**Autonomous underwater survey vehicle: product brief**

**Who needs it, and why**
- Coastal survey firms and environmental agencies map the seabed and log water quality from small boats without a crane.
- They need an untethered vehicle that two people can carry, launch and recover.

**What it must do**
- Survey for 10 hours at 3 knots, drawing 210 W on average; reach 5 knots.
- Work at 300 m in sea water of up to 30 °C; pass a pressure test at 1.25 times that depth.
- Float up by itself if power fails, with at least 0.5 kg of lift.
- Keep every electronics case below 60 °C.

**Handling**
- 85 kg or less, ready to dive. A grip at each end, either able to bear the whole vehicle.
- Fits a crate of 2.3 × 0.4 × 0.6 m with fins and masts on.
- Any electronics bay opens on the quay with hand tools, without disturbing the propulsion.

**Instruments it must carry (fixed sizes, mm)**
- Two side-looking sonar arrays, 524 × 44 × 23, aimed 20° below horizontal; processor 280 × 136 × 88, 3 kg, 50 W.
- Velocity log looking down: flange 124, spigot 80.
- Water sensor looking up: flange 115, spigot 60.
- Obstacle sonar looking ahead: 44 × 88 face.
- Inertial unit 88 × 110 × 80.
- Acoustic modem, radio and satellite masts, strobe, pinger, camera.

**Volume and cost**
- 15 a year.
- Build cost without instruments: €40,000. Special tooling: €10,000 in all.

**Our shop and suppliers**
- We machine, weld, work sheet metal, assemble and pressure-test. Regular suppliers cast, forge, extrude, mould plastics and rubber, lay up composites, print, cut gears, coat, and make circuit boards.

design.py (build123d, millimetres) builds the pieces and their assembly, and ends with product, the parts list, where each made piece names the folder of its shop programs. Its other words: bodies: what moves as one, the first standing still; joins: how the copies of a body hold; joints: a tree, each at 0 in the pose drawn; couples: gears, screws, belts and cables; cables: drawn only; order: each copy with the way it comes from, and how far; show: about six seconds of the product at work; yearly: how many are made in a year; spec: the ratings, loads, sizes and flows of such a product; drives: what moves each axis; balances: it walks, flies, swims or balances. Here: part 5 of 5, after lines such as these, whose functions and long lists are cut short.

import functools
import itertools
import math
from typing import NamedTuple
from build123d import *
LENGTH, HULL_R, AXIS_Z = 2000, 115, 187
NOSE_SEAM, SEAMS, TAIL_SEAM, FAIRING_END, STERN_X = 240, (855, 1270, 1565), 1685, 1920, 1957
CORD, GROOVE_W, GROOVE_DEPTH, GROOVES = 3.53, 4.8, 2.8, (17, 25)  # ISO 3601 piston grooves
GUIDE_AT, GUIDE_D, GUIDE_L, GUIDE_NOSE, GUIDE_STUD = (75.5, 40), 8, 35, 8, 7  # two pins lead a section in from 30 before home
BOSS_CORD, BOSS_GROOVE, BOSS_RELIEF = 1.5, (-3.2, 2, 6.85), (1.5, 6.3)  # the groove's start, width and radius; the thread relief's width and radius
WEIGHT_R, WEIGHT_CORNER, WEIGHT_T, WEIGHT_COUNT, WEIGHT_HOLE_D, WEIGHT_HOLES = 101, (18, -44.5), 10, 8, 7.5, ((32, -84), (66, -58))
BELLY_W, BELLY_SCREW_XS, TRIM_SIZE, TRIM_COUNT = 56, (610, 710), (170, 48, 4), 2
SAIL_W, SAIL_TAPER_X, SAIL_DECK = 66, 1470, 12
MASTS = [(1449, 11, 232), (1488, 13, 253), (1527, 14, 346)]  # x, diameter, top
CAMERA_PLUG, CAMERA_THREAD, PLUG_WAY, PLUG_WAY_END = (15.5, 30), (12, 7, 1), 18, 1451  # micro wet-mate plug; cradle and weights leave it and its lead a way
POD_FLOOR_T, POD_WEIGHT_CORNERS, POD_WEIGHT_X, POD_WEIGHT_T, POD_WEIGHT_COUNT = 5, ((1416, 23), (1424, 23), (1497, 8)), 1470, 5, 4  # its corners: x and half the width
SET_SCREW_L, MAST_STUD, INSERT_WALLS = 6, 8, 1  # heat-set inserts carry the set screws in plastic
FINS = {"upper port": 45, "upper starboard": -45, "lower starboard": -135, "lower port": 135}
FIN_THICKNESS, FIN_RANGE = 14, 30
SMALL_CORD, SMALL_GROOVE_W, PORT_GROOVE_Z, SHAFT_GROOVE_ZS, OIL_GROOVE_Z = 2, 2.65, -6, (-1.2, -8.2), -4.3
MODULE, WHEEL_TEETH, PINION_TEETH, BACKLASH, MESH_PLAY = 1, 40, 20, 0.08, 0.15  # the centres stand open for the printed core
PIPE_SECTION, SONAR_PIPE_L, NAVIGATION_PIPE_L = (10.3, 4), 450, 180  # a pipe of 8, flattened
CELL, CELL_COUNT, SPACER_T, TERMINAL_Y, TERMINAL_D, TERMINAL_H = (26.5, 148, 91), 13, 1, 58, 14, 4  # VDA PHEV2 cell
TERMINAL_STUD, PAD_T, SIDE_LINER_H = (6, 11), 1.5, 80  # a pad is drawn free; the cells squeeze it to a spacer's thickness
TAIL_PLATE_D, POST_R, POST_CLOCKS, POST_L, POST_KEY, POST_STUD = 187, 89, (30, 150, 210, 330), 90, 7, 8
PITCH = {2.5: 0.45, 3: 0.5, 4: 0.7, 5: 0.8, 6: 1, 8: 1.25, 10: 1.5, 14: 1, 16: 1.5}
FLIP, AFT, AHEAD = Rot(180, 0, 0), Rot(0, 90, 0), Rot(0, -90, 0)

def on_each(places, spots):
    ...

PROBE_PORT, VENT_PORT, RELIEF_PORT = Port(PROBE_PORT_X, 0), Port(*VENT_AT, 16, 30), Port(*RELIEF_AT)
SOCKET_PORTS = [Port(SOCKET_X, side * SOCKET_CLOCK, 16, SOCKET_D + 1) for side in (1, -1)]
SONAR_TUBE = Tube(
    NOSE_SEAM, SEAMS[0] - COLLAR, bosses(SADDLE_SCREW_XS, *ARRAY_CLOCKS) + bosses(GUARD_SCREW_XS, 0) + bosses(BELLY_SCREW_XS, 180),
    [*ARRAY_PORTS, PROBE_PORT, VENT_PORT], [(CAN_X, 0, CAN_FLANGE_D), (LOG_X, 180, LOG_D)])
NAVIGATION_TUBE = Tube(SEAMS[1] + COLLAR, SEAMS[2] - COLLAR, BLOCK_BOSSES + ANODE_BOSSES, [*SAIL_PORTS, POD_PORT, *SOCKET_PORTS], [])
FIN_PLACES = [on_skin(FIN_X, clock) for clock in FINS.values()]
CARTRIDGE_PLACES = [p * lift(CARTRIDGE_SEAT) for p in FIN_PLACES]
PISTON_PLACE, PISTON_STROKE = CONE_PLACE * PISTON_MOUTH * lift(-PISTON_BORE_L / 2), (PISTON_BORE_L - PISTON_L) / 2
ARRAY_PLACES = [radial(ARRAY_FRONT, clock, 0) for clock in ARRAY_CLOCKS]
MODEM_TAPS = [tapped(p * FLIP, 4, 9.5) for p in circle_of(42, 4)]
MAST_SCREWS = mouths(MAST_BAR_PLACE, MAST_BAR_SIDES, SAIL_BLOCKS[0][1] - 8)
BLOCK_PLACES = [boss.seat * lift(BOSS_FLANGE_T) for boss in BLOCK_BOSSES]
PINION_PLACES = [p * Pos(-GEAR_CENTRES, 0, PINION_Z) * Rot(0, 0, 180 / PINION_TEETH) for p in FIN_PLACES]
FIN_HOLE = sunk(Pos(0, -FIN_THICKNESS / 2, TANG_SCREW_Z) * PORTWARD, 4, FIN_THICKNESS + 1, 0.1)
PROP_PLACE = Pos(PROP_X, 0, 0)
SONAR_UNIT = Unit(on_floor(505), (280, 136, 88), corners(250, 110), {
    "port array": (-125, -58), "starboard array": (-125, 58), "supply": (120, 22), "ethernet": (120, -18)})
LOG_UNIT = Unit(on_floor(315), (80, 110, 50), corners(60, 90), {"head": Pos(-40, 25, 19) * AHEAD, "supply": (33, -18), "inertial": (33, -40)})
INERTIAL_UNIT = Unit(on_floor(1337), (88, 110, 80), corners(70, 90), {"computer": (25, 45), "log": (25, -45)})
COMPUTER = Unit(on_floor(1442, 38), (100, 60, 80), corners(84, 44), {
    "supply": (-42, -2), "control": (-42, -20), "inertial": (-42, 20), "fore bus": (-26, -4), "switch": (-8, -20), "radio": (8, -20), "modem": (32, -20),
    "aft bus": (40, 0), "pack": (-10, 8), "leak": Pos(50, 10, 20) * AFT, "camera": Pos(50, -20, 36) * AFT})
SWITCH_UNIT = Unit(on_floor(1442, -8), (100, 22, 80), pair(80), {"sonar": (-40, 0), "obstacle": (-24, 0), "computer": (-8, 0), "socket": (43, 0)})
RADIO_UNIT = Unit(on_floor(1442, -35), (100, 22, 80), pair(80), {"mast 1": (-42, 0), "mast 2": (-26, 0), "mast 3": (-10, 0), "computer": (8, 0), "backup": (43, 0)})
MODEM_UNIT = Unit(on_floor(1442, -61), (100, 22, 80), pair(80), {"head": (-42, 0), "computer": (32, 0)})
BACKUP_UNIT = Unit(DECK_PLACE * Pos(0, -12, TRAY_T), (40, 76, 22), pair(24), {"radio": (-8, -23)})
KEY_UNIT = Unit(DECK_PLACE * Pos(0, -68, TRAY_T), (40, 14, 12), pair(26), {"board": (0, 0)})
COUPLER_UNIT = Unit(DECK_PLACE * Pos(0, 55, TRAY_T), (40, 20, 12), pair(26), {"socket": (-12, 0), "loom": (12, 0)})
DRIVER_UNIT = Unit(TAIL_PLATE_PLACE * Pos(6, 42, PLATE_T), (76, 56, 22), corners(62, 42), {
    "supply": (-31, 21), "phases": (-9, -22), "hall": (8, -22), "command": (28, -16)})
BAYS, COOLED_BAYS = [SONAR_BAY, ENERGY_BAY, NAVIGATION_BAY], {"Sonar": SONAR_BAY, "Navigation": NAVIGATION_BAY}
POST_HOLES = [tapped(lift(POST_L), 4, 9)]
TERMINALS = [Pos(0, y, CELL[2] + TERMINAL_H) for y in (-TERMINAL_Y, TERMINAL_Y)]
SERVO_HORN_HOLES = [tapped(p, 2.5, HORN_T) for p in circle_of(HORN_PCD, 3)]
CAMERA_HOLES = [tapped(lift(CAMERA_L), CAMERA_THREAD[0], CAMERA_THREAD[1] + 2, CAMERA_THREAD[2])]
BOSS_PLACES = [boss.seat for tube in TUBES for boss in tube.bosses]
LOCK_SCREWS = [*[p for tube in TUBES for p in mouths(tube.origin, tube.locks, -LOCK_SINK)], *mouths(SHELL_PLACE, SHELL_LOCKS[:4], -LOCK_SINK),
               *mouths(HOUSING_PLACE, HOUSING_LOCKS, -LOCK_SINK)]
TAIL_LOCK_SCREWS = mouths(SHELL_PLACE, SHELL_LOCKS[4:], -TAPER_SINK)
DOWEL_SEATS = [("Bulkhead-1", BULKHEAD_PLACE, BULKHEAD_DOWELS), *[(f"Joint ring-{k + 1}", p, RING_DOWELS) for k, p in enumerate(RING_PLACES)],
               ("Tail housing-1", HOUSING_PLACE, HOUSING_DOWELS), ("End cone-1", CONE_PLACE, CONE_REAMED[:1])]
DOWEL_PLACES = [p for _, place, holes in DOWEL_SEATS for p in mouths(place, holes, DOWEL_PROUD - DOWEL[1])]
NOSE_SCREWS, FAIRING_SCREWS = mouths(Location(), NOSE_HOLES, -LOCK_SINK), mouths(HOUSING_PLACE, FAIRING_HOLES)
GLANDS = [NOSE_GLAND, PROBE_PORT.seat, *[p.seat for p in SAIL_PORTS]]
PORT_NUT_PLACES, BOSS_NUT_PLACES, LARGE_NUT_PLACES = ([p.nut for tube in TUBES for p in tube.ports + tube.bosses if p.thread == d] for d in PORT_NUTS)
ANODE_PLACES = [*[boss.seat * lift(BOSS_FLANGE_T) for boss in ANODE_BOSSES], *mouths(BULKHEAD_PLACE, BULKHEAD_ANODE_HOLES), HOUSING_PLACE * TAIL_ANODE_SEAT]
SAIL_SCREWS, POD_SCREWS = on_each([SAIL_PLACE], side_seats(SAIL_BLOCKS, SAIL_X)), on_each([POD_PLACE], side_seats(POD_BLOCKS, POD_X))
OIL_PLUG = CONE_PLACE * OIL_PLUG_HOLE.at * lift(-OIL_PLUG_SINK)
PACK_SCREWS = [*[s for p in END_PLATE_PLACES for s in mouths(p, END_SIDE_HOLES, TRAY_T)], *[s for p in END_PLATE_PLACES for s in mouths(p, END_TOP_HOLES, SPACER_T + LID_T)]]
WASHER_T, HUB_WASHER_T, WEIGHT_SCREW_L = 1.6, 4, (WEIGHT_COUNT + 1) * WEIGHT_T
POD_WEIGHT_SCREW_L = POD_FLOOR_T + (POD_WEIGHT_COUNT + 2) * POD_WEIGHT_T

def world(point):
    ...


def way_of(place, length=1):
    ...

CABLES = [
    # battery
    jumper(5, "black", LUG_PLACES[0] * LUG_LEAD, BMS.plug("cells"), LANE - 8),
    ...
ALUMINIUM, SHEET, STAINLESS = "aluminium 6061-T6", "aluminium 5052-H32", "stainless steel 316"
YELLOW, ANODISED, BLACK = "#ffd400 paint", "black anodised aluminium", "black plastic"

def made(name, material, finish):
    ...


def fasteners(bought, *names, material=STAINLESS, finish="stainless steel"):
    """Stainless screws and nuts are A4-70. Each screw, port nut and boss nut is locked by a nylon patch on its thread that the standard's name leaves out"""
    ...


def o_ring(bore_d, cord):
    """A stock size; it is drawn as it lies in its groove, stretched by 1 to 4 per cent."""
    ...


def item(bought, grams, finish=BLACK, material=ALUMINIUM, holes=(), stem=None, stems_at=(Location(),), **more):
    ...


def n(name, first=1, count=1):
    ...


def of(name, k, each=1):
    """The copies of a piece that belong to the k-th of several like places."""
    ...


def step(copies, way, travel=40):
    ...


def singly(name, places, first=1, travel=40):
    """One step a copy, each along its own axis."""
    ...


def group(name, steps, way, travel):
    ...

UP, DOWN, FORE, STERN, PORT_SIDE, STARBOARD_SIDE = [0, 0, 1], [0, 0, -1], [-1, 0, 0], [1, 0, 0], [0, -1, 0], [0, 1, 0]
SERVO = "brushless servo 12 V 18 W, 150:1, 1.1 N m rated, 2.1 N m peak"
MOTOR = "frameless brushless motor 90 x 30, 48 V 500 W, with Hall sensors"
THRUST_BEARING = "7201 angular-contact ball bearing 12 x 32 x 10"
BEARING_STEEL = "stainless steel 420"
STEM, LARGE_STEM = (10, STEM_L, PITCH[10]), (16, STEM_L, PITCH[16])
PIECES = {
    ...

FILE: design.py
    **made("Servo core", "PA12", "white plastic"), **made("Runner", "PA12", "white plastic"), **made("Tail float", "foam", "#e8833a plastic"),
    **made("Fin wheel", "brass C360", "brass"), **made("Bus bar", "copper", "copper"), **made("Cell pad", "foam", "dark grey plastic"),
    **made("Terminal cover", "PA12", "white plastic"), **made("Condenser block", ALUMINIUM, "aluminium"),

    **fasteners("ISO10642 M5x12", "Lock screw"), **fasteners("ISO10642 M5x14", "Tail lock screw"), **fasteners("ISO4035 M14x1", "Boss nut", material=ALUMINIUM, finish="aluminium"),
    **fasteners(f"ISO10642 M6x{POD_WEIGHT_SCREW_L}", "Pod weight screw"), **fasteners("ISO10642 M4x12", "Fairing screw"),
    **fasteners("ISO10642 M5x20", "Sensor screw"), **fasteners("ISO10642 M6x14", "Saddle screw"), **fasteners("ISO10642 M3x8", "Array fairing screw"),
    **fasteners("ISO10642 M6x25", "Belly screw"), **fasteners("ISO10642 M6x12", "Anode screw"), **fasteners("ISO10642 M4x10", "Cartridge screw", "Fin screw"),
    **fasteners("ISO10642 M3x10", "Retainer screw"), **fasteners("ISO4762 M6x25", "Frame screw"), **fasteners("ISO4762 M6x30", "Front handle screw"),
    **fasteners("ISO4762 M5x16", "Obstacle sonar screw"), **fasteners("ISO4762 M5x14", "Rear handle short screw"), **fasteners("ISO4762 M5x20", "Rear handle long screw"),
    **fasteners("ISO4762 M6x16", "Guard screw"), **fasteners("ISO4762 M6x20", "Rail screw"), **fasteners("ISO4762 M6x10", "Rail pilot screw"), **fasteners("ISO4762 M5x25", "Array screw"),
    **fasteners("ISO4762 M4x20", "Modem screw", "Core screw"), **fasteners("ISO7380 M3x25", "Ring probe screw"), **fasteners("ISO4762 M2.5x12", "Pinion screw"),

    **fasteners("ISO7380 M6x25", "Nose top screw"), **fasteners("ISO4032 M10", "Port nut"), **fasteners("ISO4035 M16x1.5", "Large port nut"),
    **fasteners("ISO7380 M6x20", "Block screw", "Condenser screw"), **fasteners("ISO7380 M4x25", "Sail screw"), **fasteners("ISO7380 M4x20", "Pod front screw"),
    **fasteners("ISO7380 M4x16", "Pod rear screw"), **fasteners("ISO7380 M4x8", "Tray screw", "Unit screw"),
    **fasteners("ISO7380 M4x10", "Deck screw", "Post screw", "Socket plate screw", "Bridge screw"),
    **fasteners("ISO7380 M3x6", "Board screw", "Loom screw", "Cover screw"), **fasteners("ISO7380 M3x10", "Bulkhead probe screw"), **fasteners("ISO7380 M5x12", "Pack screw"),
    **fasteners("ISO7040 M6", "Terminal nut", "Pod weight nut"), **fasteners("ISO4026 M6x6", "Set screw"), **fasteners("TAPPING 2.9x9.5", "Servo screw"),
    **fasteners("TAPPING 2.2x6.5", "Angle board screw"), **fasteners("ISO7089 M8", "Shaft washer"), **fasteners("ISO7040 M8", "Shaft nut"),
    **fasteners("INSERT M6x6", "Clamp insert"), **fasteners("TAPPING 2.9x13", "Core probe screw"), **fasteners("ISO7089 M6", "Washer"),
    **fasteners(f"ISO4762 M6x{WEIGHT_SCREW_L}", "Weight screw"), **fasteners("DIN7349 heavy washer 8.4 x 21 x 4", "Hub washer"),
    **fasteners("ISO2338 4x24", "Drive pin"), **fasteners("ISO2338 4x28", "Cross pin"), **fasteners("ISO2338 4x10", "Dowel"), **fasteners("ISO7089 M16", "Seal washer"),
    **fasteners("STANDOFF M3x10", "Standoff"), **fasteners("STUD M3x10", "Runner stud"), **fasteners("ISO10511 M3", "Runner nut", "Ring probe nut"),
    **fasteners("DIN6885 parallel key 4 x 4 x 20", "Key"), **fasteners("DIN6799 9", "Wheel clip", material="stainless spring steel 301"),
    **fasteners("BEARING 6900", "Fin bearing inner", "Fin bearing outer", material=BEARING_STEEL),
    **fasteners("BEARING 6201", "Front bearing inner", "Front bearing outer", material=BEARING_STEEL),
    **fasteners(THRUST_BEARING, "Thrust bearing inner", "Thrust bearing outer", material=BEARING_STEEL),
    "Oil plug": item("countersunk sealing screw M6 x 12 with O-ring", 3, "stainless steel", STAINLESS, stem=(6, 12, PITCH[6])),
    "Post": item(f"hexagon spacer M4 x {POST_L}, male and female", 10, "aluminium", holes=POST_HOLES, stem=(4, POST_STUD, PITCH[4])),
    "Guide pin": item("tapered locating pin 8 x 35 with an M5 stud and a hexagon socket", 13, "stainless steel", STAINLESS, stem=(5, GUIDE_STUD, PITCH[5])),
    "Weight washer": {"bought": "NYLON M6"},
    "Bore circlip": item("DIN472 circlip 22 x 1", 1, "stainless steel", "stainless spring steel 301", flexible=True),
    "Shaft circlip": item("snap ring SW 10 x 0.8 for shafts, without lugs", 0.3, "stainless steel", "stainless spring steel 301", flexible=True),
    "Seal circlip": item("DIN472 circlip 30 x 1.2", 2, "stainless steel", "stainless spring steel 301", flexible=True),
    "Hull O-ring": o_ring(209.14, CORD), "Tail O-ring": o_ring(196.44, CORD), "Cone O-ring": o_ring(85.32, CORD),  # ISO 3601 267, 265 and 237
    "Can O-ring": o_ring(53.57, CORD), "Log O-ring": o_ring(72.62, CORD),  # 227 and 233
    "Cartridge O-ring": o_ring(26, SMALL_CORD), "Fin shaft O-ring": o_ring(9.5, SMALL_CORD), "Piston O-ring": o_ring(6.5, SMALL_CORD), "Boss O-ring": o_ring(13.5, BOSS_CORD),
    "Inner shaft seal": item("pressure shaft seal 15 x 26 x 7, 40 bar", 5, "black rubber", "rubber FKM"),
    "Outer shaft seal": item("pressure shaft seal 15 x 30 x 7, 40 bar", 7, "black rubber", "rubber FKM"),
    "Magnet": {"bought": "MAGNET 6x2.5"},  # for the angle sensor it is magnetised across its diameter
    "Sonar heat pipe": item(f"heat pipe 8 x {SONAR_PIPE_L}, flattened to {PIPE_SECTION[1]}, with a sintered wick", 58, "copper", "copper"),
    "Navigation heat pipe": item(f"heat pipe 8 x {NAVIGATION_PIPE_L}, flattened to {PIPE_SECTION[1]}, with a sintered wick", 24, "copper", "copper"),
    "Grommet": item("slit cable grommet for an 18 mm hole in 2 mm sheet", 2, "black rubber", "rubber EPDM"),

    "Stator": item(MOTOR, 1000, "copper", "steel DC01"), "Rotor": item(MOTOR, 240, "steel", "steel DC01"),
    "Servo": item(SERVO, 76, "#1fa8a0 paint"), "Servo horn": item(SERVO, 4, "aluminium", holes=SERVO_HORN_HOLES),
    "Cell": item("prismatic lithium-ion cell 3.7 V 44 Ah, of VDA PHEV2 size, with welded M6 stud terminals", 880, "#2a62c9 plastic",
                 stem=(*TERMINAL_STUD, PITCH[6]), stems_at=[p * FLIP for p in TERMINALS]),
    "Loom socket": item("floating drawer connector with guide pins, socket half, 60 V, 4 contacts of 25 A and 44 of 5 A", 35, BLACK, "PA6-GF30"),
    "Loom plug": item("floating drawer connector with guide pins, plug half, 60 V, 4 contacts of 25 A and 44 of 5 A", 40, BLACK, "PA6-GF30"),
    "Cable lug": item("ring lug 6 mm2 M6, right angle", 6, "copper", "copper"),
    "Battery manager": item("battery management module 13S 48 V 30 A, with protection, balancing and thermistors", 150, "#202428 plastic"),
    "Sonar processor": item("interferometric sonar processor with storage, 48 V 50 W", 3000, ANODISED, holes=SONAR_UNIT.holes),
    "Log electronics": item("Doppler velocity log electronics 12 V 4 W, RS-422", 450, "aluminium", holes=LOG_UNIT.holes),
    "Inertial unit": item("fibre-optic inertial unit 24 V 12 W", 1500, "#1d3f8f paint", holes=INERTIAL_UNIT.holes),
    "Computer": item("embedded computer 48 V 15 W, with 24 V outputs, a watchdog and isolated inputs and outputs", 600, ANODISED, holes=COMPUTER.holes),
    "Network switch": item("Ethernet switch 24 V 2 W", 170, "aluminium", holes=SWITCH_UNIT.holes),
    "Radio unit": item("UHF, wireless LAN and satellite receiver unit 24 V 5 W", 220, "aluminium", holes=RADIO_UNIT.holes),
    "Modem unit": item("acoustic modem electronics 24 V 3 W", 220, "aluminium", holes=MODEM_UNIT.holes),
    "Backup battery": item("lithium-ion pack 7.2 V 2.6 Ah, with protection and thermistor", 120, "#2a62c9 plastic", "PC V0", BACKUP_UNIT.holes),
    "Magnetic switch": item("bistable magnetic reed switch 100 V 0.5 A", 12, BLACK, "PA6-GF30", KEY_UNIT.holes),
    "Motor driver": item("brushless motor driver 48 V 15 A, 30 A peak", 180, "#b3261e paint", holes=DRIVER_UNIT.holes),
    "Charge coupler": item("keyed two-pole coupler 60 V 10 A on a foot", 12, BLACK, "PA6-GF30", COUPLER_UNIT.holes),
    "Leak probe": item("leak probe with two stainless wire electrodes, 12 V", 3, "#2a62c9 plastic", "PA6"),
    "Obstacle sonar": item("obstacle avoidance sonar 12 V 5 W, Ethernet, 300 m", 550, BLACK, "PVC"),
    "Pinger": item("emergency pinger 37.5 kHz with its own cell", 70, "#e8833a paint"),
    "Depth sensor": item("depth sensor 5 V, I2C, 40 bar, M10 with O-ring", 24, "stainless steel", STAINLESS, stem=STEM),
    "Water sensor": item("turbidity and fluorescence sensor 12 V 2 W, RS-232, flanged, 300 m", 750, "#26282b paint"),
    "Velocity log": item("Doppler velocity log head, phased array, 300 m", 900, "#26282b paint"),
    "Probe": item("conductivity and temperature probe 12 V 0.3 W, RS-232", 35, "#26282b paint", "titanium grade 2"),
    "Sonar array": item("interferometric sonar array 455 kHz, potted, 300 m", 1200, "#45474a plastic", "PVC"),
    "Modem head": item("acoustic modem transducer, 300 m", 480, BLACK, "PVC", MODEM_TAPS),
    "Camera": item("underwater camera 24 V 2 W, with a wet socket in its back, 300 m", 95, BLACK, holes=CAMERA_HOLES),
    "Camera plug": item("micro wet-mate plug 15.5 x 30, moulded onto its lead, with an M12 x 1 locking sleeve", 12, "black rubber", "PVC", stem=CAMERA_THREAD),
    **{name: item(f"{bought}, on a stainless M8 stud", grams, BLACK, "PVC", stem=(MAST_STUD, SAIL_DECK, PITCH[MAST_STUD])) for name, bought, grams in (
        ("Strobe mast", "potted strobe 7 V 1 W", 10), ("Satellite mast", "potted satellite and wireless LAN antenna", 16), ("Radio mast", "flexible potted UHF whip antenna", 40))},
    "Penetrator": item("compression cable penetrator M10 with O-ring, 40 bar", 19, "stainless steel", STAINLESS, stem=STEM),
    "Elbow penetrator": item("potted elbow cable penetrator M10 with O-ring, 40 bar", 25, "stainless steel", STAINLESS, stem=STEM),
    "Service socket": item("wet-mate socket M16 x 1.5 with O-ring and cap, 60 V 10 A", 28, "#8e9194 paint", stem=LARGE_STEM),
    "Vacuum plug": item("vacuum port M16 x 1.5 with O-ring and plug", 14, YELLOW, stem=LARGE_STEM),
    "Relief valve": item("pressure relief valve M10 with O-ring", 7, "black paint", stem=STEM),
    "Anode": item("zinc button anode 24 mm", 10, "#e6e6e0 paint", "zinc"),
}

FORE_BOSSES = len(SONAR_TUBE.bosses)
JOINS = [
    ["Can seat-1", "Sonar tube-1", "weld"], ["Log seat-1", "Sonar tube-1", "weld"],  # TIG from both sides, right through the wall; the openings' bevels aren't drawn
    *[[copy, sheet, "press"] for k, sheet in enumerate(("Sensor deck-1", "Pack lid-1", "Pack lid-1", "Tail plate-1")) for copy in of("Standoff", k, 4)],  # self-clinching
    *[[copy, f"{name} tray-1", "press"] for k, name in enumerate(("Sonar", "Energy", "Navigation")) for copy in of("Runner stud", k, 2)],  # self-clinching
    *[[f"Dowel-{k + 1}", piece, "press"] for k, piece in enumerate(piece for piece, _, holes in DOWEL_SEATS for _ in holes)],
    *[[f"Cross pin-{k}", f"Fin shaft-{k}", "press"] for k in range(1, 5)],
    *[[f"Magnet-{k}", f"Fin shaft-{k}", "glue"] for k in range(1, 5)],
    *[[f"Clamp insert-{k + 1}", piece, "press"] for k, piece in enumerate(("Sonar frame-1", "Probe guard-1", "Pod-1"))],  # knurled, and pressed in hot so that the plastic flows
    *[[liner, "Energy tray-1", "glue"] for liner in ("Floor liner-1", *n("Side liner", 1, 2))],  # self-adhesive film
    *[[pipe, piece, "glue"] for k, name in enumerate(COOLED_BAYS) for pipe, block in zip(n(f"{name} heat pipe", 1, 2), of("Condenser block", k, 2))
      for piece in (f"{name} tray-1", block)],  # heat-conducting epoxy
    ["Stator-1", "Tail housing-1", "glue"], ["Rotor-1", "Rotor hub-1", "glue"],  # retaining compound
    ["Inner shaft seal-1", "End cone-1", "press"], ["Outer shaft seal-1", "End cone-1", "press"],  # their rubber rims are 0.25 over the size drawn
]


def boss_steps(first, count):
    """A boss goes in from outside with its ring on, and gets its nut from inside."""
    return [s for k, out in list(enumerate(BOSS_PLACES))[first:first + count] for s in (
        *group(f"boss {k + 1}", [{"put": of("Blind boss", k)}, step(of("Boss O-ring", k), out * FLIP, 20)], out, 25), *from_inside("Boss nut", BOSS_NUT_PLACES, k))]


def rings_on(name, first, way):
    """Two O-rings of a spigot, the inner one first."""
    return [step(n(name, first + k), way) for k in range(2)]


def locks(first):
    return singly("Lock screw", LOCK_SCREWS[first:first + 4], first + 1)


def boards_on(k, board, way):
    return [step(of("Standoff", k, 4), way), step(board, way), step(of("Board screw", k, 4), way)]


def from_inside(name, places, first, count=1):
    """Pieces that are brought in through the open front of a tube."""
    return [{"put": n(name, k + 1), "path": [way_of(places[k], 35), [-700, 0, 0]]} for k in range(first, first + count)]


def loom_half(k, male):
    way = STERN if male else FORE
    return [step(of("Loom plug" if male else "Loom socket", k), way, 25), step(of("Loom screw", k + len(SEAMS) * male, 2), way, 15)]


def dowels(first, count=1):
    return singly("Dowel", DOWEL_PLACES[first:first + count], first + 1, 20)


def runners_on(k):
    return [step(of("Runner stud", k, 2), UP, 100), step(of("Runner", k, 2), DOWN), step(of("Runner nut", k, 2), DOWN)]


def hang_rack(k, name, first_screw, count):
    """Rails and joint ring go onto the k-th tray. If it has heat pipes, their blocks are screwed to the ring before the epoxy sets."""
    ring = [{"put": of("Joint ring", k)}, *dowels(2 * k + 1, 2), *rings_on("Hull O-ring", 4 * k + 3, FORE), *rings_on("Hull O-ring", 4 * k + 5, STERN),
            step(n("Leak probe", 2 * k + 1), FORE), step(of("Ring probe screw", k), FORE), step(n("Leak probe", 2 * k + 2), STERN), step(of("Ring probe nut", k), STERN),
            step(of("Guide pin", k, 2), STERN), step(of("Socket plate", k), FORE), step(of("Socket plate screw", k, 2), FORE), *loom_half(k, False)]
    pipes, block_screws = [], []
    if name in COOLED_BAYS:
        j = list(COOLED_BAYS).index(name)
        pipes = [step(n(f"{name} heat pipe", 1, 2), DOWN), step(of("Condenser block", j, 2), DOWN)]
        block_screws = [step(of("Condenser screw", j, 2), STERN)]
    return [step(f"{name} rail", PORT_SIDE), step(n(f"{name} rail", 2), STARBOARD_SIDE), step(n("Tray screw", first_screw, count), UP), *pipes,
            *group(f"{name.lower()} ring", ring, STERN, 70), step(of("Rail screw", k, 2), STERN), *block_screws]


def bridge_steps(k):
    return [*group(f"bridge {k + 1}", [{"put": of("Plug bridge", k)}, *loom_half(k, True)], UP, 70), step(of("Bridge screw", k, 2), UP)]


def fin_drive_steps(k):
    out, inward, ahead = CARTRIDGE_PLACES[k], CARTRIDGE_PLACES[k] * FLIP, CARTRIDGE_PLACES[k] * AHEAD
    bearings = [[f"Fin bearing inner-{j}", f"Fin bearing outer-{j}"] for j in (2 * k + 1, 2 * k + 2)]
    cartridge = [{"put": of("Fin cartridge", k)}, *[step([ring], out, 20) for ring in of("Fin shaft O-ring", k, 2)[::-1]], step(of("Cartridge O-ring", k), inward),
                 step(bearings[0], inward), step(of("Fin shaft", k), inward, 100), step(of("Bearing spacer", k), inward), step(bearings[1], inward),
                 step(of("Shaft circlip", k), inward), step(of("Bore circlip", k), inward), step(of("Magnet", k), inward), step(of("Cross pin", k), ahead)]
    return [*group(f"cartridge {k + 1}", cartridge, out, 70), step(of("Cartridge screw", k, 4), out),
            {"put": of("Fin wheel", k), "path": [way_of(out, -20), [-150, 0, 0]]}, step(of("Wheel clip", k), ahead, 110)]


def servo_steps(k):
    out = FIN_PLACES[k]
    return [step([*of("Servo", k), *of("Servo horn", k)], out, 60), step(of("Servo screw", k, 4), out), step(of("Pinion", k), out),
            step(of("Pinion screw", k, 3), out), step(of("Angle board", k), out), step(of("Angle board screw", k, 2), out)]


def array_steps(k):
    out = ARRAY_PLACES[k]
    return [step(of("Array saddle", k), out), step(of("Saddle screw", k, 3), out), step([*of("Sonar array", k), *of("Elbow penetrator", k)], out),
            step(of("Array screw", k, 4), out), *from_inside("Port nut", PORT_NUT_PLACES, k),
            step(of("Array fairing", k), out), step(of("Array fairing screw", k, 2), out)]


def anodes(first, count):
    return [s for name in ("Anode", "Anode screw") for s in singly(name, ANODE_PLACES[first:first + count], first + 1)]


# Each section is built and plugged as a module: the sonar section from its open front, and the navigation section with its rack
# drawn back 200. The connectors in the joint rings mate as the modules close.
ORDER = [
    # sonar section
    {"put": ["Sonar tube-1"]}, step("Can seat", UP), step("Log seat", DOWN, 50), *boss_steps(0, FORE_BOSSES), *array_steps(0), *array_steps(1),
    *group("water sensor", [{"put": ["Water sensor-1"]}, step("Can O-ring", DOWN)], UP, 50), step(n("Sensor screw", 1, 6), UP),
    *group("velocity log", [{"put": ["Velocity log-1"]}, step("Log O-ring", UP, 50)], DOWN, 70), step(n("Sensor screw", 7, 6), DOWN),
    step(n("Penetrator", 2), UP), *from_inside("Port nut", PORT_NUT_PLACES, 2), step("Vacuum plug", VENT_PORT.seat), *from_inside("Large port nut", LARGE_NUT_PLACES, 0),
    *group("probe guard", [{"put": ["Probe guard-1"]}, step(n("Clamp insert", 2), PORT_SIDE), step("Probe", DOWN, 100), step(n("Set screw", 2), PORT_SIDE)], UP, 100),
    step(n("Washer", 3, 2), UP, 70), step(n("Guard screw", 1, 2), UP, 70),
    *group("sonar rack", [
        {"put": ["Sonar tray-1"]}, *runners_on(0), step(["Sonar processor-1", "Log electronics-1"], UP, 100), step(n("Unit screw", 1, 8), DOWN), *hang_rack(0, "Sonar", 1, 4),
        *group("sensor deck", [{"put": ["Sensor deck-1"]}, *boards_on(0, "Sensor board", UP)], UP, 40), step(n("Deck screw", 1, 2), UP)], STERN, 660), *locks(4),
    *group("bulkhead", [{"put": ["Bulkhead-1"]}, *dowels(0), *rings_on("Hull O-ring", 1, STERN), step(n("Rail pilot screw", 1, 2), STERN),
                        step(n("Leak probe", 7), STERN), step("Bulkhead probe screw", STERN), step(["Penetrator-1", "Depth sensor-1"], FORE)], FORE, 60), *locks(0),
    *group("energy section", [
        {"put": ["Energy tube-1"]}, step("Relief valve", UP), *from_inside("Port nut", PORT_NUT_PLACES, 3),
        *group("energy rack", [
            {"put": ["Energy tray-1"]}, *runners_on(1), step("Floor liner", UP, 100), step(n("Side liner", 1, 2), UP, 100), step("End plate", UP, 100), *singly("Pack screw", PACK_SCREWS[:4]),
            step([*n("Cell spacer", 1, 2), *n("Cell pad", 1, CELL_COUNT - 1)], UP, 100), step(n("Cell", 1, CELL_COUNT), UP, 100),
            step(n("End plate", 2), UP, 100), *singly("Pack screw", PACK_SCREWS[4:8], 5), step("Lid liner", UP),
            *group("pack lid", [{"put": ["Pack lid-1"]}, *boards_on(1, "Power board", UP), *boards_on(2, "Battery manager", UP)], UP, 40), step(n("Pack screw", 9, 4), UP),
            step([*n("Bus bar", 1, CELL_COUNT - 1), *n("Cable lug", 1, 2)], UP), step(n("Terminal nut", 1, 2 * CELL_COUNT), UP),
            step(n("Terminal cover", 1, 2), UP), step(n("Cover screw", 1, 4), UP),  # at once, before any other work beside the live pack
            *hang_rack(1, "Energy", 5, 6), *bridge_steps(0)], STERN, 460), *locks(12)], STERN, 60), *locks(8),
    *group("navigation section", [
        {"put": ["Navigation tube-1"]}, *boss_steps(FORE_BOSSES, len(NAVIGATION_TUBE.bosses)), *singly("Fairing block", BLOCK_PLACES), *singly("Block screw", BLOCK_PLACES),
        *singly("Penetrator", GLANDS[2:], 3), step(n("Elbow penetrator", 3), DOWN), *from_inside("Port nut", PORT_NUT_PLACES, 4, 5),
        *singly("Service socket", [p.seat for p in SOCKET_PORTS]), *from_inside("Large port nut", LARGE_NUT_PLACES, 1, 2),
        *group("sail", [{"put": ["Sail-1"]}, step("Mast bar", DOWN, 90), *singly("Sail screw", MAST_SCREWS, len(SAIL_SCREWS) + 1), step("Modem head", UP),
                        step(n("Modem screw", 1, 4), DOWN, 90), step(["Strobe mast-1", "Satellite mast-1", "Radio mast-1"], UP)], UP, 60), *singly("Sail screw", SAIL_SCREWS),
        *group("pod", [{"put": ["Pod-1"]}, step(n("Clamp insert", 3), DOWN),
                       *group("camera", [{"put": ["Camera-1"]}, step("Camera plug", STERN)], FORE, 120), step(n("Set screw", 3), DOWN),
                       *[{"put": of("Pod weight", k), "path": [[0, 0, 42 - k * POD_WEIGHT_T], [-30, 0, 0], [0, 0, 40]]} for k in range(POD_WEIGHT_COUNT)],
                       step("Pod weight screw", DOWN, 60), step("Pod weight nut", UP)], DOWN, 60),
        *singly("Pod front screw", POD_SCREWS[:4]), *singly("Pod rear screw", POD_SCREWS[4:]),
        *group("navigation rack", [
            {"put": ["Navigation tray-1"]}, *runners_on(2), step("Grommet", UP), step(["Inertial unit-1", "Computer-1", "Network switch-1", "Radio unit-1", "Modem unit-1"], UP, 100),
            step(n("Unit screw", 9, 14), DOWN), *hang_rack(2, "Navigation", 11, 2), *bridge_steps(1),
            {"group": "deck", "steps": [{"put": ["Deck-1"]}, step(["Backup battery-1", "Magnetic switch-1", "Charge coupler-1"], UP), step(n("Unit screw", 23, 6), DOWN)]},
            {"put": ["@deck"], "path": [[0, 0, 23], [-30, 0, 0], [0, 0, 100]]}, step(n("Deck screw", 3, 2), UP)], STERN, 340), *locks(20)], STERN, 60), *locks(16),
    *group("tail", [
        {"put": ["Tail housing-1"]}, *dowels(7, 2), step("Stator", STERN, 100), *rings_on("Tail O-ring", 1, FORE), *[s for k in range(4) for s in fin_drive_steps(k)],
        *group("servo core", [{"put": ["Servo core-1"]}, *[s for k in range(4) for s in servo_steps(k)], step(n("Leak probe", 8), STERN), step("Core probe screw", STERN)], FORE, 130),
        step(n("Core screw", 1, 4), FORE), step(n("Post", 1, 4), FORE),
        *group("tail plate", [{"put": ["Tail plate-1"]}, *boards_on(3, "Node board", STERN), step("Motor driver", STERN), step(n("Unit screw", 29, 4), FORE),
                              *loom_half(2, True)], FORE, 60), step(n("Post screw", 1, 4), FORE),
        step("Tail shell", FORE, 140), *singly("Tail lock screw", TAIL_LOCK_SCREWS),
        *group("propeller drive", [
            {"put": ["End cone-1"]}, *dowels(9), step("Inner shaft seal", STERN, 70), step("Seal washer", STERN), step("Outer shaft seal", STERN), step("Seal circlip", STERN),
            *rings_on("Cone O-ring", 1, FORE),
            step("Propeller shaft", FORE, 160), *[step([f"Thrust bearing inner-{k}", f"Thrust bearing outer-{k}"], FORE, 120) for k in (2, 1)],
            step("Bearing retainer", FORE, 100), step(n("Retainer screw", 1, 4), FORE), step("Key", UP),
            *group("rotor", [{"put": ["Rotor hub-1"]}, step("Rotor", FORE, 60)], FORE, 100),
            step(["Front bearing inner-1", "Front bearing outer-1"], FORE), step("Shaft washer", FORE), step("Shaft nut", FORE),
            *group("piston", [{"put": ["Oil piston-1"]}, step("Piston O-ring", UP, 15)], UP, 40), step("Oil plug", OIL_PLUG)], STERN, 140), *locks(28),
        *anodes(6, 1), step("Tail float", STERN, 220), step("Tail fairing", STERN, 330), *singly("Fairing screw", FAIRING_SCREWS, len(NOSE_SCREWS) + 1)], STERN, 80), *locks(24),
    # nose
    *anodes(4, 2), step(n("Weight pad", 1, 2), FORE), *[step(of("Nose weight", k, 2), FORE) for k in range(WEIGHT_COUNT)],
    step(n("Weight washer", 1, 4), FORE), step(n("Weight screw", 1, 4), FORE, WEIGHT_SCREW_L + 10),
    step("Front handle", UP, 140), step(n("Front handle screw", 1, 2), FORE),
    *group("sonar frame", [{"put": ["Sonar frame-1"]}, step("Clamp insert", DOWN), step("Pinger", PORT_SIDE, 90), step("Set screw", DOWN)], FORE, 40),
    step(n("Washer", 1, 2), PORT_SIDE), step(n("Frame screw", 1, 2), FORE, 170),
    step("Obstacle sonar", FORE), step(n("Obstacle sonar screw", 1, 2), FORE, 90), step("Nose fairing", FORE, 260), *singly("Fairing screw", NOSE_SCREWS), step("Nose top screw", UP),
    # fittings
    *group("belly", [{"put": ["Belly fairing-1"]}, *[step(of("Trim weight", k), UP) for k in reversed(range(TRIM_COUNT))]], DOWN, 40), step(n("Belly screw", 1, 2), DOWN),
    *anodes(0, 4), step("Rear handle", UP, 80), step(["Rear handle short screw-1", "Rear handle long screw-1"], UP, 90),
    *singly("Fin", FIN_PLACES, travel=70), *singly("Fin screw", on_each(FIN_PLACES, [FIN_HOLE.at])),
    step("Drive pin", PORT_SIDE), step("Propeller", STERN, 60), step("Hub washer", STERN), step(n("Shaft nut", 2), STERN),
]


def hinge(name, place, **more):
    return {"name": name, "type": "hinge", "on": "hull", "moves": name, "at": world(place.position), "axis": way_of(place), **more}


def steer(pitch, yaw, seconds):
    """In an X all four fins take part in each turn and dive."""
    return {"move": {f"{name} fin": pitch * (1 if clock > 0 else -1) + yaw * (1 if abs(clock) < 90 else -1) for name, clock in FINS.items()}, "seconds": seconds}


SHOW = [steer(0, 0, 0.8), steer(25, 0, 1), steer(-25, 0, 1.2), steer(0, 25, 1), steer(0, -25, 1.2), steer(0, 0, 0.8)]
for beat, scene in enumerate(SHOW):
    scene["move"]["propeller"] = round(540 * sum(s["seconds"] for s in SHOW[:beat + 1]))
    scene["steady"] = True

product = {
    "name": "Autonomous underwater survey vehicle",
    "yearly": 15,
    "pieces": PIECES,
    "bodies": {
        "hull": ["Sonar tube-1"],
        **{f"{name} fin": [*[f"{piece}-{k + 1}" for piece in ("Fin", "Fin screw", "Fin shaft", "Shaft circlip", "Fin wheel", "Wheel clip", "Cross pin", "Magnet")], *of("Fin bearing inner", k, 2)]
           for k, name in enumerate(FINS)},
        **{f"{name} servo": [*of("Servo horn", k), *of("Pinion", k), *of("Pinion screw", k, 3)] for k, name in enumerate(FINS)},
        "propeller": ["Propeller-1", "Propeller shaft-1", "Drive pin-1", "Key-1", "Rotor hub-1", "Rotor-1", "Front bearing inner-1",
                      *n("Thrust bearing inner", 1, 2), "Shaft washer-1", "Hub washer-1", *n("Shaft nut", 1, 2)],
        "oil piston": ["Oil piston-1", "Piston O-ring-1"],
    },
    "joins": JOINS,
    "joints": [
        *[hinge(f"{name} fin", place, range=[-FIN_RANGE, FIN_RANGE]) for name, place in zip(FINS, FIN_PLACES)],
        *[hinge(f"{name} servo", place) for name, place in zip(FINS, PINION_PLACES)],
        hinge("propeller", PROP_PLACE * AHEAD),  # a positive turn drives it ahead
        {**hinge("oil piston", PISTON_PLACE, range=[-PISTON_STROKE, PISTON_STROKE], holds_by="load"), "type": "slide"},  # it floats between the oil and the sea
    ],
    "couples": [{"follows": f"{name} servo", "drive": f"{name} fin", "ratio": -WHEEL_TEETH / PINION_TEETH, "between": [f"Pinion-{k + 1}", f"Fin wheel-{k + 1}"]}
                for k, name in enumerate(FINS)],
    "drives": [
        *[{"joint": f"{name} fin", "by": [f"Servo-{k + 1}", f"Servo horn-{k + 1}"], "rated": 2, "peak": 4, "speed": 60} for k, name in enumerate(FINS)],
        {"joint": "propeller", "by": ["Stator-1", "Rotor-1"], "rated": 2.6, "peak": 5, "speed": 1800 * 6},  # in water its rated torque is reached at 1250 rpm and 5.5 knots
    ],
    "balances": True,  # it swims; ashore it lies in a cradle
    "cables": CABLES,
    "order": ORDER,
    "show": SHOW,
    "spec": {
        "size": [LENGTH, None, AXIS_Z + MASTS[-1][2]], "grams": 70000, "volts": 48, "watts": 210, "run_hours": 10,
        "loads": [{"on": "Front handle-1", "newtons": 720, "way": UP}, {"on": "Rear handle-1", "newtons": 720, "way": UP},
                  {"on": "Propeller-1", "newtons": 100, "way": FORE}, {"joint": "propeller", "newton_metres": 2.6},
                  *[{"joint": f"{name} fin", "newton_metres": 2} for name in FINS]],
    },
}
